Customer visit: a supplier of car battery fuse boxes. The terminal nuts are tightened by hand and nobody can prove the torque afterwards. They want an automatic nut tightening station: enclosed, floor-standing and loaded by one operator. They would take 30 a year for their plants.

**The work.** Two boxes are loaded at a time, each up to 5 kg with its harness. A box is 90 x 180 x 38 mm, with one corner cut off by 20 mm. It has seven studs, M5, M6 and M8, standing 14 mm above a busbar. They take ISO 4161 flange nuts. Five test lugs at 6 mm pitch lie at the middle of one long side.

**What it must do**
- Supply all three nut sizes by itself and tighten to 22 N m at most.
- Record each torque within 5 percent, against the box's code.
- Check its own torque at start-up.
- Test the lugs for continuity and inspect the finished work.
- Keep bad nuts apart.
- Refuse a box that is loaded the wrong way round.
- Accept another box design later without realignment.

**The place**
- Floor space 1450 wide by 1750 deep, and 2.6 m high with any signal lamp.
- At most 1000 kg. The plant's people roll it into place and level it themselves.
- Single-phase 220 V, 50 Hz, 1500 W. Air at 5 to 7 bar.
- Boxes are loaded at a height between 850 and 1100 mm. The operator may sit on a high stool, so leave knee room at least 500 wide and 200 deep.

**Safety.** Nobody may be able to reach moving parts while it runs, including through the loading opening. Nothing may drop when the power fails.

**Design reasoning**

**What the boxes and nuts demand**

The hardest load is the M8 nut at 22 N m. The tool must turn it, the box must resist it, and the reading must survive the path between them. The tool also has to visit two boxes, three nut pick-up points, spare sockets, a torque checker and a reject cup. Laid out with the boxes in front and the nuts behind, these points spread over about 530 mm across and 490 mm front to back. I take 600 mm of travel each way. The raised tip stands at 1180 mm and the nuts lie at 1000 mm, so 200 mm of vertical travel is enough.

**A gantry instead of an arm**

A SCARA arm would leave the table freer. With its column between the M5 and M6 nut feeds, at 950 mm from the front, the farthest stud is about 600 mm away, but the M5 pick-up is only about 120 mm away, inside the arm's dead zone. A three-axis gantry reaches both.

It also takes the tightening torque on short levers. On the vertical axis, 22 N m across rails 108 mm apart is 204 N.

The beam is an aluminium box of 180 x 60 x 12 before milling. A 20 mm plate of the same height would be simpler, but the overhanging saddle and head twist it with roughly 35 N m. At the lowered socket that is about 0.3 mm, against 0.02 mm for the box.

Only the left end of the beam is driven; a third rail carries the right end. The head can be 775 mm from the drive. In an emergency stop at 21 m/s², 23 kg of saddle and head give 23 x 21 x 0.775 = 374 N m. Over 82 mm between blocks and two rails, that is 2.3 kN a block, before the beam's own share. Size 20 blocks carry several times that.

**Thrust for each axis**

Y and X share one design: a 400 W servo and a 20 x 10 ball screw. The thrust is 1.27 x 2π / 0.010 x 0.9 = 720 N, and the speed at 3000 rpm is 500 mm/s. Y moves an equivalent of about 101 kg with rotor and screw, so 5 m/s² needs 505 N. An angular contact pair takes the thrust both ways. The coupling is rated at 10 N m, against a motor peak of 3.8.

Z has a 16 x 5 screw and a 200 W servo, also giving 720 N. The head weighs about 10 kg and would drive the screw backwards with 98 x 0.005 / 2π = 0.08 N m, so this motor has a spring-applied brake.

**Twenty-two newton metres through one spindle**

Three spindles would avoid socket changes, but two more motors, gearboxes and transducers alone add 6 kg to a head of 10 kg. I use one spindle, three sockets and a rack.

A 400 W servo peaks at 3.8 N m. A 5:1 gearbox would give about 18 N m, which is too little; 9:1 gives 32 N m at peak and 10.8 N m steadily. The last turn of an M8 nut is therefore a short overload.

The gearbox stands on a reaction torque transducer, so no slip rings are needed. Its square fits loosely in the shaft and allows 0.12 mm of misalignment with the two 6004 bearings.

Below them a quill floats 20 mm on a spring and follows the nut down the thread. The spring is compressed 14 mm when fitted and 34 mm at full float, so a preload of 20 N rises to 49 N. A 6 mm cross pin in two slots carries the torque. At 10 mm mean radius each side takes 22 / 0.020 = 1100 N on a narrow line of contact that also slides, so the quill is 42CrMo4, a steel that can be hardened. The sockets are too, as their lips are only 1.4 to 1.6 mm thick. No hardness is specified for either yet; it must be set from these loads before release. Two balls under a spring band hold a socket, and a fork in the rack pulls it off.

**Feeding flat nuts**

Blowing nuts through a hose is compact, but an M8 flange nut is 17.9 mm across and 8 mm high and would tumble. Each size instead has a vibrating bowl and a straight track with 0.5 mm of side play. A 2 mm spring steel shuttle moves one nut 20 mm aside and blocks the next. A sensor confirms the nut, and a rubber pad holds it while the turning socket finds the hexagon. Two V jaws grip a bad nut by its flange as the head lifts away, then drop it into a cup.

**Holding the box**

Acetal nests spare the housings. Their walls resist the tightening: 22 N m over about 160 mm is 140 N. The cut corner is repeated in the pocket, so a turned box will not enter. A 12 mm cylinder pushes with 55 N at 5 bar and brings five probes to the lugs. Brass sleeves carry the nests' screw preload past the acetal, which creeps.

Nests and clamps sit on one plate over a round and a diamond pin. Changing it means undoing two knobs and two screws, and also unplugging hoses and leads.

**Cabinet, knee room and hood**

The table is 20 mm steel plate, ground on top, and weighs about 240 kg. It rests on eight pads that are faced together after the base is welded. A knee recess 260 mm deep brings the nest centres within 195 mm of the table's edge. The bowls stand in a rear bay behind their own door.

A one-piece cabinet would leave the gantry to be built through its doors. I make the hood separate and lower it on four eye bolts over the finished gantry.

**Making thirty a year**

Thirty sets do not justify moulds or casting patterns. Frames are sawn S235 tube, welded; skins are 1.5 mm sheet, laser cut and folded. Gantry parts are mostly milled 6061. One rail of each driven axis lies against a milled shoulder 3 mm high, and the carriage sets the other. Dowels locate the bearing blocks. Each two-legged riser stands on a round and a diamond pin, 475 mm apart. Over that length 20 K make aluminium and steel differ by 0.11 mm, to which two round pins could not give way; the diamond pin allows 0.17 mm. Tracks and escapements are milled C45. Servos, screws, rails, gearbox, feeders, cylinders and controls are bought.

**Cables and stopping**

Leads rise through grommeted plates in the table. Those to the beam, saddle and head run in one to three drag chains, which all bend at 80 mm, ten diameters of the 8 mm servo cables.

A light curtain covers the loading opening from 975 mm above the floor upwards. Y stops in 23 ms; with 30 ms of reaction, 2000 mm/s x 0.053 s asks for 106 mm, and the head keeps 140 mm. Six doors are interlocked. The electrics door has only a key lock.

With the curtain alone, 135 mm above the table would be open to an arm, and so would the way up through the knee recess behind it. A lower curtain would close only the first. A folded knee guard, screwed to the table's edge, closes both: it covers the recess, rises to the curtain's foot and runs forward under the beams. It leaves 110 mm of height for the hand over the start button, and the keyboard slides out 100 mm below it. An operator who leans on it with 200 N bends its 3 mm sheet by about 4 mm; the 1.5 mm of the skins would give about 30. The curtain's bars are screwed on from behind, as screws through their faces would leave 27 mm without beams at the foot and 40 mm at the top.

**Order of building and service**

The base comes first, then the wired electrical plate, lowered in before the table closes it over. Fixture, feeders, gantry and spindle follow, then the hood, the niches beside the opening, the cables and the knee guard. Later, the electrical plate is reached through the rear door and the gantry through the side doors.

**Check against the brief**

- Two boxes, three nut sizes: met; every point lies within the travels, though the M5 pick-up has only 4 mm to spare front to back.
- 5 kg a box: met; with 49 N of float thrust a nest carries about 100 N, on a 6 mm floor that lies flat on the fixture plate.
- 22 N m: met as a short peak. The drive can reach 32 N m and the transducer is rated for 30, so the controller's current limit is set to 6.6 of 8.5 A, which holds the drive to about 25 N m.
- Torque within 5 percent: to be tested; bearing drag is part of the reading.
- Start-up check: met; the checker's 13 mm hexagon takes the M8 socket.
- Box code, continuity, inspection: provided by hand scanner, probes and camera; to be tested on real boxes.
- Bad nuts apart, turned box refused: met; rejects fall into their own cup, and a turned box's full corner overlaps the pocket's wall by about 10 mm, against 0.6 mm of play.
- Another box without realignment: met by the pins.
- Space: met; 1304 x 1552 x 2330 mm over handles, buttons and lamp.
- Mass: about 850 kg, met by estimate; to be weighed.
- Rolling and levelling: met; four casters rated at 350 kg carry about 213 kg each on average, or 283 kg reckoned on three for an uneven floor, and four screw feet lift them clear.
- 1500 W: to be tested. All loads together come to 2 kW, so they must run in turn. That still takes the full 1500 W, so the controller has to keep them from overlapping.
- Air at 5 to 7 bar: met; the clamp force is taken at 5.
- Loading height: met; the nest floor is at 978 mm.
- Knee room: met; 610 mm wide beside the start box and 235 mm deep at the keyboard drawer when it is shut.
- No reach to moving parts: met at the loading opening; the knee guard closes the ways under and behind the curtain, and the gaps round it stay under 10 mm. Not shown at the side doors, which have no guard locking: at 1600 mm/s the same 53 ms asks for 85 mm, less what opening a door takes, and the Y chain's arm passes 52 mm behind the right-hand doors' faces. Either that opening time is shown to suffice, or the doors get locking switches.
- Nothing drops: the Z brake holds the head; how far it sags while the brake closes is to be tested.
- Thirty a year: met; no piece needs its own mould, die or casting pattern.

Another weak spot remains. Past a limit switch, Y has 8 mm to its buffer and needs 6 mm to brake, which leaves 4 ms for the controller to react. This stays open: either the overrun must grow, or the drive must be held to 250 mm/s near the ends, where 1.5 mm of braking leaves 26 ms.

design.py (build123d, millimetres) builds the pieces and their assembly, and ends with product, the parts list, where each made piece names the folder of its shop programs. Its other words: bodies: what moves as one, the first standing still; joins: how the copies of a body hold; joints: a tree, each at 0 in the pose drawn; stops: copies that meet at the end of a range; couples: gears, screws, belts and cables; springs: their two ends; cables: drawn only; order: each copy with the way it comes from, and how far; show: about six seconds of the product at work; carries: the load of its use; yearly: how many are made in a year; spec: the ratings, loads, sizes and flows of such a product; drives: what moves each axis; tools: tool points with their payload. Part 1 of 6:

FILE: design.py
"""Automatic nut tightening station for fuse boxes: a three-axis gantry with a torque spindle in a welded cabinet."""
import re
from contextlib import contextmanager
from functools import cache
from math import atan, cos, degrees, pi, radians, sin, tan

from build123d import *


# ---- Cabinet. x = 0 is its middle, y = 0 its front face.
HALF, DEPTH, HEIGHT = 625, 1200, 2000
BAY_HALF, BAY_END = 470, 1500  # rear bay for the feeders and the electrics
CLEARANCE, TABLE_TOP, PLATE_T, PAD_T = 90, 840, 10, 15
TABLE_T, TABLE_SKIM = 19.5, 0.5  # plate of 20, its top ground flat
PAD_SKIM, TABLE_GAP = 5, 5  # faced off the pads after welding; from the table's edge to the outside of the skins
BEVEL, SEAM = 35, 60
KNEE_HALF, KNEE_DEPTH, OPENING_TOP = 335, 260, 1360
SHEET, BEND_R, FLOOR_T = 1.5, 1.5, 2
TUBE, FLAT_TUBE, HOOD_TUBE, WALL, TUBE_R, VENT_D = 60, 30, 40, 3, 4.5, 6  # frame
INNER_X, INNER_BAY_X = HALF - SHEET, BAY_HALF - SHEET
BASE_BOTTOM, BASE_TOP = CLEARANCE + PLATE_T, TABLE_TOP - TABLE_T - PAD_T
LOW_RAIL, TOP_RAIL = BASE_BOTTOM + TUBE / 2, BASE_TOP - TUBE / 2
FLOOR = BASE_BOTTOM + TUBE
POST_X, POST_FRONT, POST_REAR = INNER_X - TUBE / 2, 68.5, DEPTH - SHEET - TUBE / 2
KNEE_X, KNEE_Y = KNEE_HALF + SHEET + TUBE / 2, KNEE_DEPTH + SHEET + TUBE / 2
BAY_X, BAY_Y = INNER_BAY_X - TUBE / 2, BAY_END - SHEET - TUBE / 2
SIDE_MIDDLE, MID_RAIL_Y, UPRIGHT_X = (POST_FRONT + POST_REAR) / 2, 730, 370
TABLE_BOLTS = [(s * x, y) for s in (1, -1) for x, y in ((520, KNEE_Y), (350, MID_RAIL_Y), (540, POST_REAR), (BAY_X, 1400))]
FOOT_AT, CASTER_AT, CASTER_PITCH = (-5, -12), (-135, -10), 50  # from a corner post
PANEL_Y, PANEL_Z, PANEL_SCREW_Y = (75, 600), (118, 792), (130, 340, 550)
RECESS_Y, RECESS_Z, RECESS_DEPTH = (170, 540), (190, 500), 130
FITTING_Z, ISOLATOR_Y, AIR_VALVE_Y, INLET_Y = 640, 195, 345, 480
VENT_Y, VENT_Z, VENT_SIZE, VENT_HOLE, VENT_PITCH = 1005, (250, 545), 200, 160, 180
KNEE_PANEL_HALF, KNEE_PANEL_Z, KNEE_SCREW_X, KNEE_RAIL_Z = 310, (115, 695), 280, 680
DRAWER_HALF, DRAWER_Y, DRAWER_SLOT, DRAWER_PULL, SLIDE_X, SLIDE_Y = 260, (235, 485), (696, 765), 150, 200, 270
SHELF_Z = KNEE_RAIL_Z + FLAT_TUBE / 2 + FLOOR_T
SHELF_HALF, SHELF_LONG, SHELF_HIGH, SHELF_LIP, COVER_FRONT = DRAWER_HALF + 25, 300, 76, 24, 54  # the drawer's box
START_BOX_Y = (78, 108)
NICHE_X, NICHE_WIDE, NICHE_DEPTH, NICHE_SHELVES, NICHE_FOOT_T = 455, 170, 160, (875, 1035, 1195, 1359), 3
CURTAIN_Y, CURTAIN_Z, CURTAIN_SCREWS = 45, (975, 1355), (987, 1335)
KNEE_GUARD_HALF, KNEE_GUARD_Y, KNEE_GUARD_T, KNEE_GUARD_LIP = KNEE_HALF - 4, (15, 130, KNEE_DEPTH + 14), 3, 20  # y of its front, step and rear
KNEE_GUARD_SCREWS = [(x, KNEE_DEPTH + 7) for x in (-300, -100, 100, 300)]
HOOD_X, HOOD_TOP, SILL_HIGH, LINTEL_HIGH = INNER_X - HOOD_TUBE / 2, HEIGHT - SHEET, 80, 120
HOOD_BAY_X, HOOD_BAY_Y, SILL_LONG = INNER_BAY_X - HOOD_TUBE / 2, BAY_END - SHEET - HOOD_TUBE / 2, 1037
LUG_WIDE, LUG_OUT, LUG_T, LUG_HOLE, SIDE_LUG_Y, BAY_LUG_X = 36, 17, 8, 14, 300, 410  # the hood may lie 3 off its M8 screws
LUG_WASHER_D, LUG_WASHER_T = 23, 4
LIFT_BLOCK, LIFT_T, LIFT_Y = 40, 20, (220, 1080)  # for four M10 eye bolts
TOWER_AT, TOWER_SCREWS, TOWER_D = (550, 100), (-18, 18), 66
PORT_Y, PORT_PITCH = 168, 66

# ---- Doors: pans that swing on shoulder screws.
DOOR_DEPTH, DOOR_GAP, PIVOT_IN, PIVOT_EDGE = 20, 3, 10, 12
DOOR_LIFT, DOOR_HEAD = 5, 8  # over the sill, and under the lintel
DOOR_SWING = 2 * degrees(atan((PIVOT_EDGE + DOOR_GAP) / PIVOT_IN))  # until the face meets the skin's edge
SIDE_DOOR_WIDE, MONITOR_DOOR_WIDE, REAR_DOOR_WIDE = 500, 840, 800
SIDE_DOOR_Z = (TABLE_TOP + SILL_HIGH + DOOR_LIFT, HOOD_TOP - LINTEL_HIGH - DOOR_HEAD)
MONITOR_DOOR_Z = (OPENING_TOP + HOOD_TUBE + DOOR_LIFT, HOOD_TOP - SILL_HIGH - DOOR_HEAD)
LOW_DOOR_Z = (FLOOR + DOOR_LIFT, BASE_TOP - TUBE - DOOR_HEAD)
SIDE_DOOR_EDGE = SIDE_DOOR_WIDE + DOOR_GAP / 2
LATCH_EDGE, LATCH_PITCH, BAR_T, BAR_LAP, CAM_T, CAM_PLAY = 50, 90, 10, 15, 5, 1
BOSS_T, WASHER_T, DOOR_SHIM = 4, 1, 3  # a door stands on a washer on its lower pivot boss; shims take up the frame's error under the upper one
PIVOT_HOLE, PIVOT_LONG, DOUBLER_LONG, DOUBLER_T = 8.3, 12, 50, 3
LOCK_D, LOCK_AT, LOCK_TOP, HANDLE_Y = 22, -45, 11, (-25, 55)  # the key lock lies under the handle
TAB_SIZE, TAB_IN = (10, 3, 20), 15  # the latched leaf of a pair traps a tab on the other
SWITCH_EDGE, SWITCH_PITCH, SWITCH_SIZE, SWITCH_IN, ACTUATOR_IN = 90, 30, (44, 14, 20), 29, 12  # 3 apart when shut
STRAP_EDGE, STRAP_RISE, STUD_LONG = 70, 70, 14  # earth strap of a door
MONITOR_SIZE, MONITOR_Z, MONITOR_BACK, VESA = (560, 370), 1695, 36, 100
BUTTON_X, BUTTON_Z, BUTTON_HOLE = (-200, -100, 0, 100, 200), 1445, 22.3

# ---- Linear axes; in an axis's own frame x runs with the travel from its start, and z stands on the bed
LONG_STROKE, SHORT_STROKE = 600, 200
LIMIT_OVER, OVERRUN, FLAG_LONG = 2, 10, 30  # past each end of the stroke a limit switch trips; the drive brakes in 6, short of the buffer
RAIL_Y, RAIL_PITCH, RAIL_OVER, BLOCK_X, BLOCK_TOP, BLOCK_HOLES = 54, 60, 90, 41, 30, (36, 32)
BED_T, BED_Y, BED_OVER, SCREW_Z = 20, (-80, 100), 95, 32
RAIL_WIDE, DATUM_HIGH = 20, 3
DATUM_Y = -RAIL_Y - RAIL_WIDE / 2  # the master rail lies against a shoulder; the carriage, run along it, sets the other rail
CARRIAGE_LONG, CARRIAGE_WIDE, CARRIAGE_TOP, CHANNEL_WIDE, CHANNEL_TOP = 140, 156, 72, 64, 56
BOLT_X, BEAM_DOWEL = 36, 70  # on a carriage; the bolts lie between the rails of the bed that it carries
BRACKET_LONG, HOUSING_WIDE, HOUSING_HIGH, HOUSING_BOLT, HOUSING_SUNK = 40, 60, 54, 23, 9
BEARING_BLOCK_X, END_BLOCK_X, MOTOR_PLATE_X, END_BOLT_PITCH, BUFFER_LONG = (-70, -45), (55, 90), (-140, -125), 18, 15
FIXED_BEARING, FREE_BEARING, SHOULDER_D = (12, 28, 16), (10, 26, 8), 23  # bore, outside, width
CAP_T, CAP_PITCH, HOUSING_DOWEL = 6, 27, 12
NIP = 0.6  # the fixed pair stands so far out of its seat, so that the cap clamps even the narrowest pair
MOTOR_PILOT, MOTOR_PITCH, MOTOR_BOLT, MOTOR_DOWEL = 50, 49.5, 35, 46  # servo flange, 60 square with holes on a circle of 70
BIG_SCREW = dict(d=20, lead=10, body=36, flange=58, flats=44, circle=47, bolt=6)  # DIN 69051 nut
SMALL_SCREW = dict(d=16, lead=5, body=28, flange=48, flats=40, circle=38, bolt=5)
SENSOR_Y, FLAG_Z, FLAG_PITCH, HUB_AT, HUB_PITCH = 95, 51, 16, (-110, 81), 26
DOWEL_D, DOWEL_LONG, PRESS = 6, 16, 0.02  # a pin is pressed into a hole that is reamed so much smaller
DIAMOND_D, DIAMOND_LAND, DIAMOND_NARROW = 5.94, 1.2, 5  # a diamond dowel's head: over its lands, their width, and across its relief

# ---- Gantry
RISER_X, RISER_Y, RISER_TOP, RISER_T, RISER_LEG, RISER_WINDOW, RISER_CHAMFER = 470, (330, 890), 1200, 40, 85, 1110, (55, 40)
REAR_POST_Y, FOOT_T, FOOT_BOLT, FOOT_SCREW = 1120, 15, 38, 24
RISER_BOLTS, RISER_DOWELS = (395, 640, 820), (360, 760)
LEG_PIN_D, LEG_PIN_LONG, LEG_PIN_IN = 8, 40, 12  # from each leg through its foot into the table
LEG_DIAMOND_D, LEG_DIAMOND_NARROW, LEG_DIAMOND_NECK = 7.94, 7, LEG_PIN_IN + FOOT_T - 1  # a riser's rear pin; its diamond head lies in the table
LEG_Y = (RISER_Y[0] + RISER_LEG / 2, RISER_Y[1] - RISER_LEG / 2, REAR_POST_Y)
Y_START, Y_POSE, X_POSE = 490, 470, 295
Y_BED_TOP = RISER_TOP + BED_T
SUPPORT_Y, SLAVE_WIDE, SLAVE_BOLT, GUARD_SCREWS = (-103, 40), 76, 26, (-100, 270, 640)
BEAM_X, BEAM_DEEP, BEAM_WALL, BEAM_SKIM = (-548, RISER_X + SLAVE_WIDE / 2), 60, 12, 1  # the skim comes off its underside
BEAM_Y, BEAM_BOTTOM, BEAM_SEAT = Y_START + Y_POSE + BOLT_X, Y_BED_TOP + CARRIAGE_TOP, BED_Y[0] + BEAM_SKIM
BEAM_TOP, BEAM_FACE = BEAM_BOTTOM + BED_Y[1] - BEAM_SEAT, BEAM_Y - BEAM_DEEP / 2 + DATUM_HIGH
X_HEIGHT, Z_START, Z_FACE = BEAM_BOTTOM - BEAM_SEAT, 1490, BEAM_FACE - CARRIAGE_TOP - BED_T
CHAIN_R = 80  # all three drag chains bend to ten diameters of a servo cable
CHAIN_SPAN, CHAIN_HIGH, CHAIN_WIDE, SMALL_CHAIN_WIDE, CHAIN_SIDE, CHAIN_TAB = 2 * CHAIN_R, 22, 60, 36, 6, 30
Y_CHAIN_X, Y_CHAIN_ENDS, Y_CHAIN_LONG = 543, (1000, Y_START + Y_POSE - 40), 570  # fixed end, moving end; straight length
X_CHAIN_ENDS, X_CHAIN_LONG = (60, 0), 380
Z_CHAIN_X, Z_CHAIN_ENDS, Z_CHAIN_LONG = 136, (1680, 1580), 320

# ---- Spindle
HEAD_T, HEAD_HALF, HEAD_Z = 15, 70, (1350, 1560)
SPINDLE_BLOCK, BLOCK_Z, SPINDLE_BOLTS, TRANSDUCER_BOLTS = (100, 64, 50), 1354, (58, 30), (76, 46)
HEAD_FACE = Z_FACE - CARRIAGE_TOP - HEAD_T
SPINDLE_Y = HEAD_FACE - SPINDLE_BLOCK[1] / 2
SPINDLE_BEARING, LIP_T, SPACER_LONG = (20, 42, 12), 6, 17
TRANSDUCER_HIGH, GEARBOX_HIGH, GEARBOX_BOLTS, GEAR_RATIO = 45, 80, (74, 16), 9
SQUARE, SQUARE_HOLE, SQUARE_PILOT, ROOT_R = 9.5, 9.6, 9.8, 0.5  # 3/8 inch square drive
FLOATING_SQUARE = 9.75  # in the shaft, within ISO 1174: the gearbox's output may lie 0.12 off the spindle's bearings
TIP_Z, SOCKET_SHOULDER, SOCKET_LONG, SOCKET_GROOVE, SOCKET_NECK = 1180, 44, 66, (31, 38.6), 59
QUILL_D, QUILL_LONG, QUILL_FLOOR, STEM_D, FLOAT, PIN_AT = 24, 80, 25, 16, 20, 70
SPRING_WIRE, SPRING_D, SPRING_FITTED, SPRING_FREE = 1.6, 22, 42, 56
BALL_D, BALL_R, QUILL_NOSE = 6, 7, 21
BAND_T, BAND_WIDE, BAND_ARC, BAND_FREE = 0.6, 8, 340, 10  # the chuck's spring band, rolled 10 degrees tighter than it sits
CAMERA_OFFSET, CAMERA_Z, CAMERA_SIZE, MOUNT_PITCH = 70, 1402, 29, 44
NUTS = {5: (8, 11.8, 5, 13), 6: (10, 14.2, 6, 15), 8: (13, 17.9, 8, 19)}  # ISO 4161: across flats, flange, height; the socket's nose

# ---- Fixture and tooling
DECK_HALF, DECK_T, DECK_POST_D, DECK_POST_HIGH, DECK_POST_X = 340, 15, 40, 105, 180
DECK_TOP = TABLE_TOP + DECK_POST_HIGH + DECK_T
FIXTURE_DECK_Y, TOOL_DECK_Y, DECK_POST_IN = (275, 605), (715, 925), 22
FIXTURE_HALF, FIXTURE_Y, FIXTURE_T, FIXTURE_BOLTS, FIXTURE_PIN_X = 320, 445, 12, (400, 240), 295
FIXTURE_TOP = DECK_TOP + FIXTURE_T
NEST_X, NEST_Y, NEST_SIZE, NEST_FLOOR, NEST_SCREWS = 100, 455, (130, 220, 28), 6, (110, 200)
NEST_PLAY, NEST_R, NEST_LEAD_IN, JAW_GAP = 0.6, 8, 2, 50  # the nest's walls take the tightening torque
NEST_SUNK, SLEEVE_D, SLEEVE_HEAD = 8, 7.5, (9.5, 1)  # its screws bear on sleeves
FUSE_BOX, JAW_LONG, CLAMP_STROKE = (90, 180, 34), 22, 18
KEY_CORNER = 20  # the box's cut corner; the nest has it too, and refuses a box that is turned round
PROBES, PROBE_OUT, PROBE_HIGH, PROBE_PITCH = (-12, -6, 0, 6, 12), 3, 18, 34
CYLINDER_STROKE, CYLINDER_BOLTS, CYLINDER_PLATE = 20, [(-20, 22), (-50, -22)], 20  # from the face of its plate
TRACK_X, TRACK_Y, TRACK_Z, TRACK_SCREWS = {5: -220, 6: 25, 8: 270}, (896, 1199), 1000, (27, 100)
LINEAR_FEEDER_Y, FEEDER_PITCH, SHIM_T = 1060, 174, 3
TRACK_FLARE, LID_LIP, LID_RISE = (1.5, 15), 20, 15  # at the bowl: wider a side, and over what length; the lid's lip, and its degrees
SEPARATOR_Y, SHUTTLE_X, SHUTTLE_WIDE, POCKET_PLAY, POCKET_LEAD_IN = 875, (-52, 16), 30, 0.8, 1.5  # x from a track's middle
BLADE_T, BLADE_GAP, BLADE_PITCH, ARM_LONG, ARM_WIDE = 2, 0.3, 18, 14, 36
ESCAPEMENT_X, ESCAPEMENT_Y, ESCAPEMENT_SUNK, FENCE_HIGH, FENCE_GAP = (-16, 44), (855, TRACK_Y[0] - 1), 20, 2, 0.6
PICK_PAD_D, PICK_PAD_T, NUT_SENSOR_IN, NUT_SENSOR_LOW = 18, 2, 3.5, 0.2  # the sensor: from the pocket's end, and under its floor
FEED_DROP, FEED_PLAY = 0.5, 0.5  # a nut steps down from bowl to track to shuttle, and has room beside and over it
BOWL_Y, BOWL_OFFSET, BOWL_EARS, BOWL_FLOOR = 1330, 100, 105, 945
RACK_AT, RACK_PITCH, RACK_HIGH, FORK_T, FORK_SEAT, RACK_BACK = (-195, 770), 45, 80, 6, 1, 35
CHECKER_AT, CHECKER_PITCH, CUP_AT, CUP_SIZE, CUP_SEAT = (265, 775), 64, (75, 775), (60, 70, 35), 2  # the cup's foot, rim and height
STRIPPER_LONG, STRIPPER_GAP, VEE_DEEP, VEE_ANGLE = 49, 4, 4, 120  # a jaw, and the gap between the two when shut
MANIFOLD_AT, VALVES, VALVE_PITCH, MANIFOLD_PITCH = (40, 400), 6, 24, 194
DUMP_AT, DUMP_SIZE, DUMP_PITCH = (330, 470), (60, 80, 100), 76

# ---- Electrical plate, whose x runs to the right as seen from the rear
ELECTRIC_HALF, ELECTRIC_Z, ELECTRIC_T, ELECTRIC_BOLT_Z = 400, (170, 742), 2.5, (FLOOR + 40, BASE_TOP - TUBE - 40)
DRIVE_Z, DIN_Z, DUCT_Z, WINDOW_Z, DUCT_HALF, DUCT_PITCH, DUCT_SCREWS = 590, 305, (200, 455), (407, 715), 350, 20, (-310, 10, 310)
DRIVE_X, SPINDLE_DRIVE_X, FEEDER_DRIVE_X, BOARD_X = (-300, -240, -180), -100, (140, 220, 300), 20
DRIVE_PITCH, FEEDER_DRIVE_PITCH, BOARD_SIZE, BOARD_PITCH = 170, 124, (80, 90), (70, 80)
DIN_X = {"Mains filter": [-357], "Breaker": [-308], "Branch breaker": [-270], "Contactor": [-227, -180], "Drive breaker": [-111],
         "Safety relay": [-53, -28], "Controller": [60], "Input module": [150], "Terminal strip": [218], "Earth bar": [298], "Power supply": [358]}
FLOOR_STUDS, PANEL_STUD_Z = {"frame": (-390, 1330), "knee": (200, 400), "left": (-500, 440)}, 260
COMPUTER_AT, COMPUTER_PITCH = (-60, 560), (250, 140)

# cable ways
TABLE_SLOTS = [((480, 555), (940, 1010)), ((-550, -480), (200, 250)), ((480, 550), (200, 250)), ((-70, 70), (630, 690)), ((320, 395), (1215, 1285))]
ENTRY_LAP, ENTRY_T, ENTRY_SCREW_IN = (14, 4), 6, 7  # the plates that close them

# ---- Threads and screws: pitch, tap drill, clearance hole, head, counterbore
METRIC = {3: (0.5, 2.5, 3.4, 5.5, 6.5), 4: (0.7, 3.3, 4.5, 7, 8), 5: (0.8, 4.2, 5.5, 8.5, 10), 6: (1, 5, 6.6, 10, 11),
          8: (1.25, 6.8, 9, 13, 15), 10: (1.5, 8.5, 11, 16, 18), 12: (1.75, 10.2, 13.5, 18, 20), 16: (2, 14, 17.5, 24, 26)}
LEAD_IN, POINT = 0.5, tan(radians(31))
RIVET_NUTS, CLINCH_HOLE = {4: (6, 9.5), 5: (7, 11), 6: (9, 12.5)}, {3: 4.2, 4: 5.4}  # hole, and length as set; hole
LOCK_WASHERS = {4: (4.3, 7, 0.5), 5: (5.3, 9, 0.6), 6: (6.4, 10, 0.7), 8: (8.4, 13, 0.8), 10: (10.5, 18, 0.9)}  # bore, outside, thickness
M8_SUNK = 9.5  # a counterbore that hides an M8 head on its lock washer

RIGHT, LEFT, BACK, FRONT, UP, DOWN = (Vector(v) for v in ((1, 0, 0), (-1, 0, 0), (0, 1, 0), (0, -1, 0), (0, 0, 1), (0, 0, -1)))
CUT, HERE = Mode.SUBTRACT, Location()
ALONG_Y, UPRIGHT, ABOUT, OVER = Rot(0, 0, 90), Rot(0, -90, 0), Rot(0, 0, 180), Rot(180, 0, 0)
PALE, DARK, BLACK, BRIGHT = "#c9cac5 paint", "#46505c paint", "#17181b anodised", "aluminium"
STEEL, SHEET_STEEL, ALLOY, ACETAL, TOUGH = "mild steel S235", "steel DC01", "aluminium 6061-T6", "acetal (POM)", "alloy steel 42CrMo4"
PIECES = {}


# ======== The list of pieces
def listed(entry):
    def register(make):
        name = re.sub(r"\bm(?=\d)", "M", make.__name__[5:].replace("_", " ").capitalize())
        PIECES[name] = entry if "bought" in entry else {"folder": make.__name__[5:], **entry}
        return cache(make)
    return register


def made(material, finish, **more):
    return listed({"material": material, "finish": finish, **more})


def bought(sold_as, finish, grams=None, threads=None, **more):
    return listed({"bought": sold_as, "finish": finish, **({"grams": grams} if grams else {}), **({"threads": threads} if threads else {}), **more})


def threaded(size, points, way, depth, male=False, pitch=None):
    return [{"male": male, "d": size, "pitch": pitch or METRIC[size][0], "from": list(p), "to": list(Vector(p) - way * depth)} for p in points]


# ======== Patterns and features. "way" is the side that a tool or a screw comes from.
def grid(wide, high, x=0, y=0):
    return sorted({(x + i * wide / 2, y + j * high / 2) for i in (-1, 1) for j in (-1, 1)})


def at_x(x, pattern):
    return [(x, y, z) for y, z in pattern]


def at_y(y, pattern):
    return [(x, y, z) for x, z in pattern]


def at_z(z, pattern):
    return [(x, y, z) for x, y in pattern]


def local(frame, *points):
    return [tuple((frame * Pos(p)).position) for p in points]


def mid(span):
    return (span[0] + span[1]) / 2


def size_of(span):
    return abs(span[1] - span[0])


def around(centre, size):
    return centre - size / 2, centre + size / 2


def window(x, y, mode=CUT, r=0):
    """A rectangle of a sketch, between two pairs of limits."""
    with Locations((mid(x), mid(y))):
        RectangleRounded(size_of(x), size_of(y), r, mode=mode) if r else Rectangle(size_of(x), size_of(y), mode=mode)


def circles(pattern, d, mode=CUT):
    with Locations(*pattern):
        Circle(d / 2, mode=mode)


def block(x, y, z, mode=Mode.ADD):
    with Locations((mid(x), mid(y), mid(z))):
        Box(size_of(x), size_of(y), size_of(z), mode=mode)


def spun(profile, points=((0, 0, 0),), way=UP, mode=Mode.ADD):
    """A half section of (radius, height) revolved about each point."""
    solid = Solid.revolve(Face(Wire.make_polygon([(r, 0, z) for r, z in profile])), 360, Axis.Z)
    with Locations(*[Plane(p, z_dir=way) for p in points]):
        add(solid, mode=mode)


def steps_of(start, *steps):
    """The half section of a stepped shaft, from (diameter, end) pairs."""
    starts = [start, *(end for _, end in steps)]
    return [(0, start), *[p for (d, end), z in zip(steps, starts) for p in ((d / 2, z), (d / 2, end))], (0, starts[-1])]


def rod(d, z, points=((0, 0, 0),), way=UP, mode=Mode.ADD):
    spun(steps_of(z[0], (d, z[1])), points, way, mode)


def drill(points, way, d, depth):
    rod(d, (-depth, 0), points, way, CUT)


def clear(points, way, size, depth, sunk=0):
    """Clearance holes for a screw, with a counterbore if sunk."""
    _, _, hole, _, bore = METRIC[size]
    spun(steps_of(0, *([(bore, -sunk)] if sunk else []), (hole, -depth)), points, way, CUT)


def tap(points, way, size, depth):
    """Blind tapped holes, drilled three pitches deeper."""
    pitch, core, *_ = METRIC[size]
    floor = depth + 3 * pitch
    spun(steps_of(0, (size, -depth), (core, -floor))[:-1] + [(0, -floor - POINT * core / 2)], points, way, CUT)


def seat(points, way, d, depth, then=None):
    """A hole with a lead-in, H7 where it is a fit; then: (diameter, depth) of what lies behind it."""
    section = steps_of(0, (d, -depth), *([(then[0], -then[1])] if then else []))
    spun([(0, 0), (d / 2 + LEAD_IN, 0), (d / 2, -LEAD_IN), *section[2:]], points, way, CUT)


def rivet_holes(points, way, size):
    """Countersunk for rivet nuts, in the wall of a frame tube."""
    seat(points, way, RIVET_NUTS[size][0], WALL)


def dowel_holes(points, way, d=DOWEL_D, depth=DOWEL_LONG / 2 + 2):
    r, core = d / 2, round(d) / 2 - 0.1
    spun([(0, 0), (r + LEAD_IN, 0), (r, -LEAD_IN), (r, -depth), (core, -depth), (core, -depth - 0.5), (0, -depth - 0.5 - POINT * core)], points, way, CUT)


def corner(before, point, after, r):
    """Start, middle and end of the arc that rounds a corner."""
    u, v = (point - before).normalized(), (after - point).normalized()
    half = radians(u.get_angle(v)) / 2
    return point - u * r * tan(half), point + (v - u).normalized() * (r / cos(half) - r), point + v * r * tan(half)


def fold(path, t=SHEET, r=BEND_R):
    """The section of a folded sheet whose metal lies to the left of the path."""
    points = [Vector(p) for p in path]
    normals = [UP.cross((b - a).normalized()) for a, b in zip(points, points[1:])]
    shifts = [normals[0], *[(a + b) / (1 + a.dot(b)) for a, b in zip(normals, normals[1:])], normals[-1]]
    turns_left = [a.cross(b).Z > 0 for a, b in zip(normals, normals[1:])]
    far = [p + s * t for p, s in zip(points, shifts)]
    edges = [Edge.make_line(points[0], far[0]), Edge.make_line(points[-1], far[-1])]
    for side, outside in ((points, True), (far, False)):
        last = side[0]
        for k, left in enumerate(turns_left):
            arc = corner(*side[k:k + 3], r + t * (left == outside))
            edges += [Edge.make_line(last, arc[0]), Edge.make_three_point_arc(*arc)]
            last = arc[2]
        edges.append(Edge.make_line(last, side[-1]))
    return Face(Wire.combine(edges)[0])


def folded(path, plane, span, t=SHEET):
    """A folded strip: its section on that plane, extruded between two offsets."""
    extrude(plane.offset(span[0]) * fold(path, t, t), span[1] - span[0], dir=plane.z_dir)


def pan(x, z, depth):
    """A sheet on y = 0 with four flanges folded to +y, and its corners relieved."""
    edge = BEND_R + SHEET + 1
    folded([(x[0], depth), (x[0], 0), (x[1], 0), (x[1], depth)], Plane.XY, (z[0] + edge, z[1] - edge))
    folded([(depth, z[1]), (0, z[1]), (0, z[0]), (depth, z[0])], Plane.YZ, (x[0] + edge, x[1] - edge))


def tube(length, deep=TUBE, high=TUBE):
    """Frame tube along x, about its middle, with a vent for welding. Its -y face is the outer one."""
    with BuildSketch(Plane.YZ) as section:
        RectangleRounded(deep, high, TUBE_R)
        RectangleRounded(deep - 2 * WALL, high - 2 * WALL, TUBE_R - WALL, mode=CUT)
    extrude(section.sketch, length / 2, both=True)
    drill([(length / 2 - 75, deep / 2, 0)], BACK, VENT_D + 1, WALL)


def both_sides(half):
    return [*half, *[(-x, y) for x, y in reversed(half)]]


# ======== Standard parts
def key_socket(size, top, depth):
    with BuildSketch(Plane.XY.offset(top)) as key:
        RegularPolygon(size / 2, 6, major_radius=False)
    extrude(key.sketch, -depth, mode=CUT)


def shank(size, length):
    return [(0, -length), (size / 2 - 0.4, -length), (size / 2, 0.4 - length), (size / 2, 0)]


@cache
def make_screw(size, length):  # ISO 4762
    head = METRIC[size][3] / 2
    with BuildPart() as screw:
        spun([*shank(size, length), (head, 0), (head, 0.9 * size), (head - 0.1 * size, size), (0, size)])
        key_socket({3: 2.5, 4: 3, 5: 4, 6: 5, 8: 6, 10: 8}[size], size, 0.55 * size)
    return screw.part


@cache
def make_button_screw(size, length):  # ISO 7380
    head = {4: 7.6, 5: 9.5, 10: 17.5}[size] / 2
    with BuildPart() as screw:
        spun([*shank(size, length), (head, 0), (head, 0.08 * size), (0.8 * head, 0.3 * size), (0.4 * head, 0.55 * size), (0, 0.55 * size)])
        key_socket(0.6 * size, 0.55 * size, 0.3 * size)
    return screw.part


def pin(d, length):
    with BuildPart() as part:
        spun([(0, 0), (0.4 * d, 0), (d / 2, 0.1 * d), (d / 2, length - 0.1 * d), (0.4 * d, length), (0, length)])
    return part.part


def ring(outside, bore, z):
    with BuildPart() as part:
        spun([(bore / 2, z[0]), (outside / 2, z[0]), (outside / 2, z[1]), (bore / 2, z[1])])
    return part.part


def hexagon_nut(size, flats, high):
    with BuildPart() as nut:
        with BuildSketch():
            RegularPolygon(flats / 2, 6, major_radius=False)
            Circle(size / 2, mode=CUT)
        extrude(amount=high)
    return nut.part


@bought(f"ISO2338 {DOWEL_D}x{DOWEL_LONG}", "steel")
def make_dowel():
    return pin(DOWEL_D, DOWEL_LONG)


def diamond(d, length, neck, head, narrow):
    """A pin whose head, beyond its neck, is relieved along x."""
    r, lead = head / 2, 0.1 * d
    with BuildPart() as part:
        spun([(0, 0), (d / 2 - lead, 0), (d / 2, lead), (d / 2, neck), (r, neck), (r, length - lead), (r - lead, length), (0, length)])
        with BuildSketch(Plane.XY.offset(neck)):
            Circle(d)
            land = (r ** 2 - DIAMOND_LAND ** 2 / 4) ** 0.5
            Polygon(*both_sides([(DIAMOND_LAND / 2, -d), (DIAMOND_LAND / 2, -land), (narrow / 2, 0), (DIAMOND_LAND / 2, land), (DIAMOND_LAND / 2, d)]),
                    align=None, mode=CUT)
        extrude(amount=length - neck, mode=CUT)
    return part.part


@bought(f"dowel pin {DOWEL_D} m6 x {DOWEL_LONG}, hardened and ground, with diamond head {DIAMOND_D} h6 x {DOWEL_LONG // 2}", "steel", 3)
def make_diamond_dowel():
    """Its head is relieved toward the round dowel: the two holes that go over them may be 0.13 nearer or farther apart."""
    return diamond(DOWEL_D, DOWEL_LONG, DOWEL_LONG / 2, DIAMOND_D, DIAMOND_NARROW)


@bought(f"ISO2338 {LEG_PIN_D}x{LEG_PIN_LONG}", "steel")
def make_leg_pin():
    return pin(LEG_PIN_D, LEG_PIN_LONG)


@bought(f"dowel pin {LEG_PIN_D} m6 x {LEG_PIN_LONG}, hardened and ground, with diamond head {LEG_DIAMOND_D} h6 x {LEG_PIN_LONG - LEG_DIAMOND_NECK}", "steel", 14)
def make_diamond_leg_pin():
    """Relieved toward the riser's round pin: the table's two holes may be 0.17 nearer or farther apart."""
    return diamond(LEG_PIN_D, LEG_PIN_LONG, LEG_DIAMOND_NECK, LEG_DIAMOND_D, LEG_DIAMOND_NARROW)


@bought("CLINCH M4", "zinc steel")
def make_clinch_nut():
    with BuildPart() as nut:
        spun([(2, -0.9), (2.7, -0.9), (2.7, 0), (3.95, 0), (3.95, 2), (2, 2)])
    return nut.part


@bought("STANDOFF M3x8", "zinc steel")
def make_standoff():
    return ring(CLINCH_HOLE[3], 3, (0, 8))


def rivet_nut(size):
    # the bulge that setting raises behind the wall is left out
    d, long = RIVET_NUTS[size]
    with BuildPart() as nut:
        spun([(size / 2, -long), (d / 2, -long), (d / 2, -LEAD_IN), (d / 2 + LEAD_IN, 0), (size / 2, 0)])
    return nut.part


def sold_rivet_nut(size, grams):
    return bought(f"blind rivet nut M{size}, small countersunk head, knurled", "zinc steel", grams, threaded(size, [(0, 0, 0)], UP, RIVET_NUTS[size][1]))


@sold_rivet_nut(4, 1.1)
def make_rivet_nut_m4():
    return rivet_nut(4)


@sold_rivet_nut(5, 1.5)
def make_rivet_nut_m5():
    return rivet_nut(5)


@sold_rivet_nut(6, 3.2)
def make_rivet_nut_m6():
    return rivet_nut(6)


def lock_washer(size):
    # drawn pressed flat, without its teeth
    bore, outside, thick = LOCK_WASHERS[size]
    return ring(outside, bore, (0, thick))


def sold_lock_washer(size, grams):
    return bought("serrated lock washer M{}, {} x {} x {}".format(size, *LOCK_WASHERS[size]), "blackened steel", grams, material="spring steel")


@sold_lock_washer(4, 0.09)
def make_lock_washer_m4():
    return lock_washer(4)


@sold_lock_washer(5, 0.19)
def make_lock_washer_m5():
    return lock_washer(5)


@sold_lock_washer(6, 0.25)
def make_lock_washer_m6():
    return lock_washer(6)


@sold_lock_washer(8, 0.48)
def make_lock_washer_m8():
    return lock_washer(8)


@sold_lock_washer(10, 1.2)
def make_lock_washer_m10():
    return lock_washer(10)


@bought("earth stud set M6: flanged weld stud, ring terminal, toothed washer and nut", "brass", 9, material=STEEL)
def make_earth_stud():
    with BuildPart() as stud:
        spun(steps_of(0, (14, 1.5), (12, 3.5), (6, STUD_LONG)))
        with BuildSketch(Plane.XY.offset(3.5)):
            RegularPolygon(5, 6, major_radius=False)
        extrude(amount=5.2)
    return stud.part


# ======== Base frame
def plain_tube(length, deep=TUBE, high=TUBE):
    with BuildPart() as part:
        tube(length, deep, high)
    return part.part


def nutted_tube(length, size, places, deep=TUBE, high=TUBE):
    with BuildPart() as part:
        tube(length, deep, high)
        rivet_holes([(x, -deep / 2, 0) for x in places], FRONT, size)
    return part.part


@made(STEEL, PALE)
def make_base_post():
    return plain_tube(BASE_TOP - BASE_BOTTOM)


@made(STEEL, PALE)
def make_knee_post():
    return plain_tube(BASE_TOP - FLAT_TUBE - FLOOR)


@made(STEEL, PALE)
def make_upright():
    return nutted_tube(BASE_TOP - TUBE - FLOOR, 6, around(0, size_of(ELECTRIC_BOLT_Z)))


@made(STEEL, PALE)
def make_side_rail():
    return nutted_tube(POST_REAR - POST_FRONT - TUBE, 5, [y - SIDE_MIDDLE for y in PANEL_SCREW_Y])


@made(STEEL, PALE)
def make_cross_rail():
    return nutted_tube(2 * POST_X - TUBE, 5, around(0, 2 * KNEE_SCREW_X))


@made(STEEL, PALE)
def make_drawer_rail():
    return plain_tube(2 * POST_X - TUBE, high=FLAT_TUBE)


@made(STEEL, PALE)
def make_knee_rail():
    return nutted_tube(2 * KNEE_X - TUBE, 5, around(0, 2 * KNEE_SCREW_X), high=FLAT_TUBE)


@made(STEEL, PALE)
def make_leg_rail():
    return plain_tube(POST_X - KNEE_X - 2)


LEG_SIDE_Y = (SHEET + TUBE, KNEE_Y - TUBE / 2)


@made(STEEL, PALE)
def make_leg_side_rail():
    return nutted_tube(size_of(LEG_SIDE_Y), 4, [y - mid(LEG_SIDE_Y) for y in START_BOX_Y])


@made(STEEL, PALE)
def make_bay_rail():
    return plain_tube(BAY_Y - POST_REAR - TUBE)


def pivot_at(edge, deep):
    """Where a door's pivot lies on a rail of that depth."""
    return PIVOT_EDGE - edge, PIVOT_IN - SHEET - deep / 2


def switch_at(x, deep):
    return grid(SWITCH_PITCH, 0, x, SWITCH_IN - SHEET - deep / 2)


@made(STEEL, PALE)
def make_bay_cross_rail():
    with BuildPart() as rail:
        tube(2 * BAY_X - TUBE)
        drill(at_z(TUBE / 2, [pivot_at(REAR_DOOR_WIDE / 2, TUBE)]), UP, 6, TUBE)
    return rail.part


CASTER_HOLES = grid(CASTER_PITCH, CASTER_PITCH)


@made(STEEL, PALE)
def make_foot_plate():
    with BuildPart() as plate:
        with BuildSketch():
            Polygon((CASTER_AT[0] - 40, -45), (1, -45), (25, -21), (25, 25), (CASTER_AT[0] - 40, 25), align=None)
            circles([FOOT_AT], METRIC[16][2])
            circles(grid(CASTER_PITCH, CASTER_PITCH, *CASTER_AT), 8)
        extrude(amount=PLATE_T / 2, both=True)
    return plate.part


@made(STEEL, PALE)
def make_table_pad():
    with BuildPart() as pad:
        with BuildSketch():
            RectangleRounded(44, 44, 3)
            Circle(5, mode=CUT)
        extrude(amount=PAD_T)
    return pad.part


FLOOR_NUTS = grid(*COMPUTER_PITCH, *COMPUTER_AT) + grid(DUMP_PITCH, 0, *DUMP_AT)


@made(SHEET_STEEL, PALE)
def make_floor():
    gap = TUBE / 2 + SHEET  # round each post
    with BuildPart() as floor:
        with BuildSketch():
            Polygon(*both_sides([
                (KNEE_X - gap, KNEE_Y - gap + 6), (KNEE_X - gap, KNEE_Y + gap), (KNEE_X + gap, KNEE_Y + gap), (KNEE_X + gap, KNEE_Y - gap),
                (KNEE_HALF + 9, KNEE_Y - gap), (KNEE_HALF + 9, 9), (POST_X - gap, 9), (POST_X - gap, POST_FRONT + gap), (HALF - 9, POST_FRONT + gap),
                (HALF - 9, POST_REAR - gap), (POST_X - gap, POST_REAR - gap), (POST_X - gap, DEPTH - 9), (BAY_HALF - 9, DEPTH - 9),
                (BAY_HALF - 9, BAY_Y - gap), (BAY_X - gap, BAY_Y - gap), (BAY_X - gap, BAY_Y - 10)]), align=None)
            for s in (1, -1):
                window(around(s * UPRIGHT_X, 2 * gap), around(POST_REAR, 2 * gap))
            circles(FLOOR_NUTS, CLINCH_HOLE[4])
        extrude(amount=FLOOR_T, dir=UP)
    return floor.part


COVER_SCREWS = grid(2 * SHELF_HALF + SHELF_LIP, SHELF_LONG - COVER_FRONT - 60, 0, mid((COVER_FRONT, SHELF_LONG)))


@made(SHEET_STEEL, PALE)
def make_drawer_shelf():
    """With its cover it shuts the drawer off from the electrics."""
    with BuildPart() as shelf:
        side = [(SHELF_HALF, 0), (SHELF_HALF, SHELF_HIGH), (SHELF_HALF + SHELF_LIP, SHELF_HIGH)]
        folded([*[(-x, z) for x, z in reversed(side)], *side], Plane.XZ, (-SHELF_LONG, 0), FLOOR_T)
        drill(at_z(0, [(s * SLIDE_X, y) for s in (1, -1) for y in SLIDE_EARS]), DOWN, CLINCH_HOLE[4], FLOOR_T)
        drill(at_z(SHELF_HIGH, COVER_SCREWS), DOWN, CLINCH_HOLE[4], FLOOR_T)
    return shelf.part


@made(SHEET_STEEL, PALE)
def make_drawer_cover():
    top, back = SHELF_HIGH + FLOOR_T, SHELF_LONG + 2
    with BuildPart() as cover:
        folded([(COVER_FRONT, top), (back, top), (back, 0)], Plane.YZ, around(0, 2 * (SHELF_HALF + SHELF_LIP)))
        clear(at_z(top, COVER_SCREWS), DOWN, 4, SHEET)
    return cover.part


def opening(z):
    """Sill and lintel of a door."""
    return z[0] - DOOR_LIFT, z[1] + DOOR_HEAD


def stop_bar(z, wide):
    with BuildPart() as bar:
        with BuildSketch():
            Rectangle(wide, BAR_T)
        extrude(amount=size_of(opening(z)) / 2, both=True)
    return bar.part


@made(STEEL, DARK)
def make_stop_bar():
    return stop_bar(SIDE_DOOR_Z, 40)


@made(STEEL, PALE)
def make_monitor_stop_bar():
    return stop_bar(MONITOR_DOOR_Z, 40)


@made(STEEL, PALE)
def make_low_stop_bar():
    return stop_bar(LOW_DOOR_Z, 20)


# ======== Skins. They are stitch welded to the frames, so that no screw shows.
BASE_SKIN_Z, HOOD_SKIN_Z = (CLEARANCE, TABLE_TOP), (TABLE_TOP + 1, HOOD_TOP)
NOSE = [(HALF - BEVEL, 0), (HALF, BEVEL), (HALF, SEAM)]
SIDE = [(HALF, SEAM), (HALF, DEPTH), (BAY_HALF, DEPTH)]
BAY = both_sides([(BAY_HALF, DEPTH - SHEET), (BAY_HALF, BAY_END)])
PANEL_SCREWS = [(y, z) for y in PANEL_SCREW_Y for z in (LOW_RAIL, TOP_RAIL)]
KNEE_SCREWS = grid(2 * KNEE_SCREW_X, KNEE_RAIL_Z - LOW_RAIL, 0, mid((KNEE_RAIL_Z, LOW_RAIL)))
START_CABLE, GROMMET_HOLE = (175, 715), 14


def gapped(span):
    return span[0] - DOOR_GAP, span[1] + DOOR_GAP


def leg_cover():
    folded([(KNEE_HALF, KNEE_DEPTH), (KNEE_HALF, 0), *NOSE], Plane.XY, BASE_SKIN_Z)


@made(SHEET_STEEL, PALE)
def make_right_leg_cover():
    with BuildPart() as cover:
        leg_cover()
    return cover.part


@made(SHEET_STEEL, PALE)
def make_left_leg_cover():
    with BuildPart() as cover:
        leg_cover()
        clear([(KNEE_HALF, y, TOP_RAIL) for y in START_BOX_Y], LEFT, 4, SHEET)
        drill(at_x(KNEE_HALF, [START_CABLE]), LEFT, GROMMET_HOLE, SHEET)
        mirror(about=Plane.YZ, mode=Mode.REPLACE)
    return cover.part


def base_side():
    folded(SIDE, Plane.XY, BASE_SKIN_Z)
    block((INNER_X, HALF), (PANEL_Y[0] + 25, PANEL_Y[1] - 25), (FLOOR + 5, TOP_RAIL - TUBE / 2 - 5), CUT)
    clear(at_x(HALF, PANEL_SCREWS), RIGHT, 5, SHEET)


@made(SHEET_STEEL, PALE)
def make_right_base_skin():
    with BuildPart() as skin:
        base_side()
        for z in VENT_Z:
            block((INNER_X, HALF), around(VENT_Y, VENT_HOLE), around(z, VENT_HOLE), CUT)
            clear(at_x(HALF, grid(VENT_PITCH, 0, VENT_Y, z)), RIGHT, 4, SHEET)
    return skin.part


@made(SHEET_STEEL, PALE)
def make_left_base_skin():
    with BuildPart() as skin:
        base_side()
        mirror(about=Plane.YZ, mode=Mode.REPLACE)
    return skin.part


def bay_skin(z, door_z):
    with BuildPart() as skin:
        folded(BAY, Plane.XY, z)
        block(gapped(around(0, REAR_DOOR_WIDE)), (BAY_END - SHEET, BAY_END), gapped(door_z), CUT)
    return skin.part


@made(SHEET_STEEL, PALE)
def make_base_bay_skin():
    return bay_skin(BASE_SKIN_Z, LOW_DOOR_Z)


@made(SHEET_STEEL, PALE)
def make_hood_bay_skin():
    return bay_skin(HOOD_SKIN_Z, SIDE_DOOR_Z)


@made(SHEET_STEEL, PALE)
def make_knee_skin():
    with BuildPart() as skin:
        with BuildSketch(Plane.XZ):
            window(around(0, 2 * (KNEE_HALF + SHEET)), (CLEARANCE, TABLE_TOP - TABLE_T - 1), Mode.ADD)
            window(around(0, 2 * KNEE_PANEL_HALF - 30), (FLOOR + 5, KNEE_RAIL_Z - 20))
            window(around(0, 2 * DRAWER_HALF + 20), DRAWER_SLOT, r=3)
            circles(KNEE_SCREWS, METRIC[5][2])
        extrude(amount=-SHEET)
    return skin.part


@made(SHEET_STEEL, PALE)
def make_front_skin():
    wall = (0, SHEET)
    with BuildPart() as skin:
        folded([*[(-x, y) for x, y in reversed(NOSE)], *NOSE], Plane.XY, HOOD_SKIN_Z)
        block(gapped(around(0, MONITOR_DOOR_WIDE)), wall, gapped(MONITOR_DOOR_Z), CUT)
        block(around(0, 2 * KNEE_HALF), wall, (TABLE_TOP, OPENING_TOP), CUT)
        for s in (1, -1):
            block(around(s * NICHE_X, NICHE_WIDE), wall, (NICHE_SHELVES[0], OPENING_TOP), CUT)
    return skin.part


PORT_Z = TABLE_TOP + SILL_HIGH / 2


def hood_side():
    folded(SIDE, Plane.XY, HOOD_SKIN_Z)
    block((INNER_X, HALF), gapped(around(DEPTH / 2, 2 * SIDE_DOOR_EDGE)), gapped(SIDE_DOOR_Z), CUT)


@made(SHEET_STEEL, PALE)
def make_right_hood_skin():
    with BuildPart() as skin:
        hood_side()
        clear(at_x(HALF, grid(PORT_PITCH, 0, PORT_Y, PORT_Z)), RIGHT, 4, SHEET)
        drill([(HALF, PORT_Y, PORT_Z)], RIGHT, 11, SHEET)
    return skin.part


@made(SHEET_STEEL, PALE)
def make_left_hood_skin():
    with BuildPart() as skin:
        hood_side()
        mirror(about=Plane.YZ, mode=Mode.REPLACE)
    return skin.part


LIFT_AT = grid(2 * HOOD_X - HOOD_TUBE - LIFT_BLOCK, size_of(LIFT_Y), 0, mid(LIFT_Y))


@made(SHEET_STEEL, PALE)
def make_roof():
    with BuildPart() as roof:
        with BuildSketch():
            Polygon(*both_sides([*NOSE[:2], *SIDE[1:], (BAY_HALF, BAY_END)]), align=None)
            circles([TOWER_AT], 11)
            circles(LIFT_AT, LUG_HOLE)
            circles([(TOWER_AT[0], TOWER_AT[1] + y) for y in TOWER_SCREWS], METRIC[4][2])
        extrude(amount=SHEET, dir=UP)
    return roof.part


@made(SHEET_STEEL, DARK)
def make_knee_panel():
    with BuildPart() as panel:
        with BuildSketch(Plane.XZ):
            window(around(0, 2 * KNEE_PANEL_HALF), KNEE_PANEL_Z, Mode.ADD, 3)
            circles(KNEE_SCREWS, METRIC[5][2])
        extrude(amount=SHEET)
    return panel.part


@made(SHEET_STEEL, DARK)
def make_left_panel():
    with BuildPart() as panel:
        with BuildSketch(Plane.YZ):
            window(PANEL_Y, PANEL_Z, Mode.ADD, 3)
            circles(PANEL_SCREWS, METRIC[5][2])
        extrude(amount=-SHEET)
    return panel.part


FITTINGS = {"Isolator": (ISOLATOR_Y, 40, 54), "Air valve": (AIR_VALVE_Y, 26, 40), "Mains inlet": (INLET_Y, 40, 54)}  # place, body, screws


@made(SHEET_STEEL, DARK)
def make_service_panel():
    with BuildPart() as panel:
        with BuildSketch(Plane.YZ):
            window(PANEL_Y, PANEL_Z, Mode.ADD, 3)
            window(RECESS_Y, RECESS_Z, r=3)
            circles(PANEL_SCREWS, METRIC[5][2])
            for y, body, pitch in FITTINGS.values():
                circles([(y, FITTING_Z)], body + 1)
                circles(grid(0, pitch, y, FITTING_Z), METRIC[4][2])
        extrude(amount=SHEET)
    return panel.part


REGULATOR_AT, REGULATOR_PITCH, HOSE_HOLE = (35, 95), 30, (-90, 95)  # from the middle of the recess


@made(SHEET_STEEL, DARK)
def make_service_recess():
    with BuildPart() as recess:
        pan(around(0, size_of(RECESS_Y) + 2 * SHEET), around(0, size_of(RECESS_Z) + 2 * SHEET), RECESS_DEPTH)
        clear(at_y(0, grid(REGULATOR_PITCH, 0, *REGULATOR_AT)), FRONT, 4, SHEET)
        drill(at_y(0, [HOSE_HOLE]), FRONT, GROMMET_HOLE, SHEET)
    return recess.part


# ======== Hood frame
@made(STEEL, PALE)
def make_hood_post():
    return plain_tube(HOOD_TOP - TABLE_TOP, HOOD_TUBE, HOOD_TUBE)


@made(STEEL, PALE)
def make_rear_hood_post():
    return plain_tube(HOOD_TOP - TABLE_TOP, 2 * HOOD_TUBE, HOOD_TUBE)


@made(STEEL, PALE)
def make_roof_rail():
    return plain_tube(2 * HOOD_X - HOOD_TUBE, HOOD_TUBE, HOOD_TUBE)


@made(STEEL, PALE)
def make_roof_bay_rail():
    return plain_tube(HOOD_BAY_Y - HOOD_TUBE / 2 - DEPTH + SHEET, HOOD_TUBE, HOOD_TUBE)


@made(STEEL, PALE)
def make_jamb():
    return plain_tube(OPENING_TOP - HOOD_SKIN_Z[0], 20, FLAT_TUBE)


def sill(length, pivots, switches):
    top = SILL_HIGH / 2
    tube(length, HOOD_TUBE, SILL_HIGH)
    drill(at_z(top, pivots), UP, 6, WALL)
    rivet_holes(at_z(top, [p for x in switches for p in switch_at(x, HOOD_TUBE)]), UP, 4)


@made(STEEL, PALE)
def make_hood_lug():
    """Its -y edge is welded to a sill."""
    with BuildPart() as lug:
        with BuildSketch() as outline:
            window(around(0, LUG_WIDE), around(0, 2 * LUG_OUT), Mode.ADD)
            fillet(outline.vertices().group_by(Axis.Y)[-1], 10)
            circles([(0, 0)], LUG_HOLE)
        extrude(amount=LUG_T)
    return lug.part

@bought(f"thick washer DIN 6340 M8, 8.4 x {LUG_WASHER_D} x {LUG_WASHER_T}", "blackened steel", 10)
def make_lug_washer():
    return ring(LUG_WASHER_D, 8.4, (0, LUG_WASHER_T))


@made(STEEL, PALE)
def make_lifting_block():
    """Welded to a side lintel, under the roof. A button screw shuts it when the eye bolt is out."""
    with BuildPart() as part:
        with BuildSketch():
            RectangleRounded(LIFT_BLOCK, LIFT_BLOCK, 3)
            Circle(5, mode=CUT)
        extrude(amount=LIFT_T)
    return part.part


def lintel(length, deep, high, pivots):
    with BuildPart() as part:
        tube(length, deep, high)
        drill(at_z(-high / 2, pivots), DOWN, 6, WALL)
    return part.part


SIDE_PIVOTS = [(s * x, y) for s in (1, -1) for x, y in [pivot_at(SIDE_DOOR_EDGE, HOOD_TUBE)]]


@made(STEEL, PALE)
def make_side_sill():
    with BuildPart() as part:
        sill(SILL_LONG, SIDE_PIVOTS, around(0, 2 * SWITCH_EDGE + DOOR_GAP))
        rivet_holes(at_y(-HOOD_TUBE / 2, grid(PORT_PITCH, 0, PORT_Y - DEPTH / 2)), FRONT, 4)
        drill([(PORT_Y - DEPTH / 2, -HOOD_TUBE / 2, 0)], FRONT, 11, HOOD_TUBE)
    return part.part


@made(STEEL, PALE)
def make_side_lintel():
    return lintel(SILL_LONG, HOOD_TUBE, LINTEL_HIGH, SIDE_PIVOTS)


@made(STEEL, PALE)
def make_bay_sill():
    with BuildPart() as part:
        sill(2 * HOOD_BAY_X - HOOD_TUBE, [pivot_at(REAR_DOOR_WIDE / 2, HOOD_TUBE)], [REAR_DOOR_WIDE / 2 - SWITCH_EDGE])
    return part.part


@made(STEEL, PALE)
def make_bay_lintel():
    return lintel(2 * HOOD_BAY_X - HOOD_TUBE, HOOD_TUBE, LINTEL_HIGH, [pivot_at(REAR_DOOR_WIDE / 2, HOOD_TUBE)])


@made(STEEL, PALE)
def make_front_sill():
    with BuildPart() as part:
        tube(2 * HOOD_X - HOOD_TUBE, TUBE, HOOD_TUBE)
        drill(at_z(HOOD_TUBE / 2, [pivot_at(MONITOR_DOOR_WIDE / 2, TUBE)]), UP, 6, WALL)
        rivet_holes(at_z(HOOD_TUBE / 2, switch_at(MONITOR_DOOR_WIDE / 2 - SWITCH_EDGE, TUBE)), UP, 4)
    return part.part


@made(STEEL, PALE)
def make_front_lintel():
    return lintel(2 * HOOD_X - HOOD_TUBE, TUBE, SILL_HIGH, [pivot_at(MONITOR_DOOR_WIDE / 2, TUBE)])


# ======== Doors. The origin lies on the outer face, over the pivots, at half height; y points into the cabinet.
def door(wide, z, latched=True, guarded=True):
    """Its upper and lower flanges have the same holes, so that it hangs on either hand."""
    high = size_of(z)
    pan((-PIVOT_EDGE, wide - PIVOT_EDGE), around(0, high), DOOR_DEPTH)
    drill([(0, PIVOT_IN, high / 2)], UP, PIVOT_HOLE, high)
    if guarded:
        clear(at_z(high / 2, grid(SWITCH_PITCH, 0, wide - PIVOT_EDGE - SWITCH_EDGE, ACTUATOR_IN)), UP, 4, high)
    if latched:
        x = wide - PIVOT_EDGE - LATCH_EDGE
        drill([(x, 0, 0)], FRONT, 20.5, SHEET)
        clear(at_y(0, grid(0, LATCH_PITCH, x)), FRONT, 4, SHEET)


@made(SHEET_STEEL, DARK)
def make_side_door():
    with BuildPart() as part:
        door(SIDE_DOOR_WIDE, SIDE_DOOR_Z, latched=False)
    return part.part


@made(SHEET_STEEL, DARK)
def make_latch_door():
    with BuildPart() as part:
        door(SIDE_DOOR_WIDE, SIDE_DOOR_Z)
        block(around(SIDE_DOOR_WIDE - PIVOT_EDGE, 4), (TAB_IN - 1, DOOR_DEPTH), around(0, TAB_SIZE[2] + 6), CUT)  # for the other leaf's tab
    return part.part


@made(SHEET_STEEL, DARK)
def make_door_tab():
    with BuildPart() as tab:
        Box(*TAB_SIZE, align=(Align.MIN, Align.MIN, Align.CENTER))
    return tab.part


@made(SHEET_STEEL, DARK)
def make_hinge_doubler():
    """Welded inside a door's flange, where the pivot bears when the door is pushed against its open stop."""
    start = SHEET + 0.5 - PIVOT_EDGE
    with BuildPart() as doubler:
        with BuildSketch():
            window((start, start + DOUBLER_LONG), (SHEET + BEND_R, DOOR_DEPTH), Mode.ADD, 2)
            circles([(0, PIVOT_IN)], PIVOT_HOLE)
        extrude(amount=DOUBLER_T / 2, both=True)
    return doubler.part


@made(SHEET_STEEL, DARK)
def make_feeder_door():
    with BuildPart() as part:
        door(REAR_DOOR_WIDE, SIDE_DOOR_Z)
    return part.part


@made(SHEET_STEEL, DARK)
def make_electrics_door():
    with BuildPart() as part:
        door(REAR_DOOR_WIDE, LOW_DOOR_Z, guarded=False)
    return part.part


MONITOR_AT = (MONITOR_DOOR_WIDE / 2 - PIVOT_EDGE, MONITOR_Z - mid(MONITOR_DOOR_Z))
BUTTONS = [(MONITOR_AT[0] + x, BUTTON_Z - mid(MONITOR_DOOR_Z)) for x in BUTTON_X]


@made(SHEET_STEEL, DARK)
def make_monitor_door():
    with BuildPart() as part:
        door(MONITOR_DOOR_WIDE, MONITOR_DOOR_Z)
        block(around(MONITOR_AT[0], MONITOR_SIZE[0] - 28), (0, SHEET), around(MONITOR_AT[1], MONITOR_SIZE[1] - 28), CUT)
        drill(at_y(0, BUTTONS), FRONT, BUTTON_HOLE, SHEET)
    return part.part


@made(SHEET_STEEL, DARK)
def make_monitor_strap():  # VESA 100
    half, back = MONITOR_SIZE[0] / 2 - 5, MONITOR_BACK + SHEET
    with BuildPart() as strap:
        folded([(half + 25, 2 * SHEET), (half, 2 * SHEET), (half, back), (-half, back), (-half, 2 * SHEET), (-half - 25, 2 * SHEET)], Plane.XY, (-70, 70))
        clear(at_y(back, grid(VESA, VESA)), BACK, 4, SHEET)
    return strap.part


@made(STEEL, PALE)
def make_pivot_boss():  # tapped in line with the rail under it
    return ring(16, 6, (0, BOSS_T))


@bought(f"nylon thrust washer 8.4 x 16 x {WASHER_T}", "black plastic", 0.17, material="PA6")
def make_door_washer():
    return ring(16, 8.4, (0, WASHER_T))


@bought(f"pack of nylon shim washers 8.4 x 16 in steps of 0.5, made up to about {DOOR_SHIM}", "black plastic", 0.5, material="PA6")
def make_door_shim():
    return ring(16, 8.4, (0, DOOR_SHIM))


@bought(f"shoulder screw ISO 7379 8 x {PIVOT_LONG}, M6, with locking patch", "blackened steel", 11, threaded(6, [(0, 0, 0)], UP, 11, True))
def make_door_pivot():
    with BuildPart() as screw:
        spun(steps_of(-11, (6, 0), (8, PIVOT_LONG), (13, PIVOT_LONG + 5.5)))
        key_socket(4, PIVOT_LONG + 5.5, 3)
    return screw.part


LATCH_SCREWS = at_z(0, grid(0, LATCH_PITCH))
CAM_Z, CAM_SQUARE = DOOR_DEPTH + BAR_T + CAM_PLAY, CAM_T - 0.2
LATCH = "swing-handle latch 34 x 125, with key lock and brass inserts"


@bought(LATCH, "black plastic", 90, threaded(4, LATCH_SCREWS, DOWN, 6))
def make_latch_housing():
    with BuildPart() as housing:
        with BuildSketch():
            RectangleRounded(34, 125, 6)
        extrude(amount=7)
        rod(LOCK_D, (7, LOCK_TOP), [(0, LOCK_AT, 0)])
        block(around(0, 2), around(LOCK_AT, 9), (8, LOCK_TOP), CUT)  # keyway
        rod(20, (1 - CAM_Z, 0))
        drill([(0, 0, 7)], UP, 12.1, CAM_Z + 7)
        drill(LATCH_SCREWS, DOWN, 4, 6)
    return housing.part


@bought(LATCH, "black plastic", 60, threaded(5, [(0, 0, -CAM_Z - CAM_SQUARE)], DOWN, 12))
def make_latch_handle():
    with BuildPart() as handle:
        with BuildSketch(Plane.XY.offset(LOCK_TOP + 0.5)):
            window(around(0, 20), HANDLE_Y, Mode.ADD, 5)
        extrude(amount=5)
        spun(steps_of(-CAM_Z, (12, 7.1), (18, LOCK_TOP + 0.5)))
        block((-4, 4), (-4, 4), (-CAM_Z - CAM_SQUARE, -CAM_Z))
        drill([(0, 0, -CAM_Z - CAM_SQUARE)], DOWN, 5, 12)
    return handle.part


@made(STEEL, "zinc steel")
def make_latch_cam():
    with BuildPart() as cam:
        with BuildSketch():
            window((-13, LATCH_EDGE - 4), (-13, 13), Mode.ADD, 6)
            Rectangle(8.3, 8.3, mode=CUT)
        extrude(amount=CAM_T)
    return cam.part
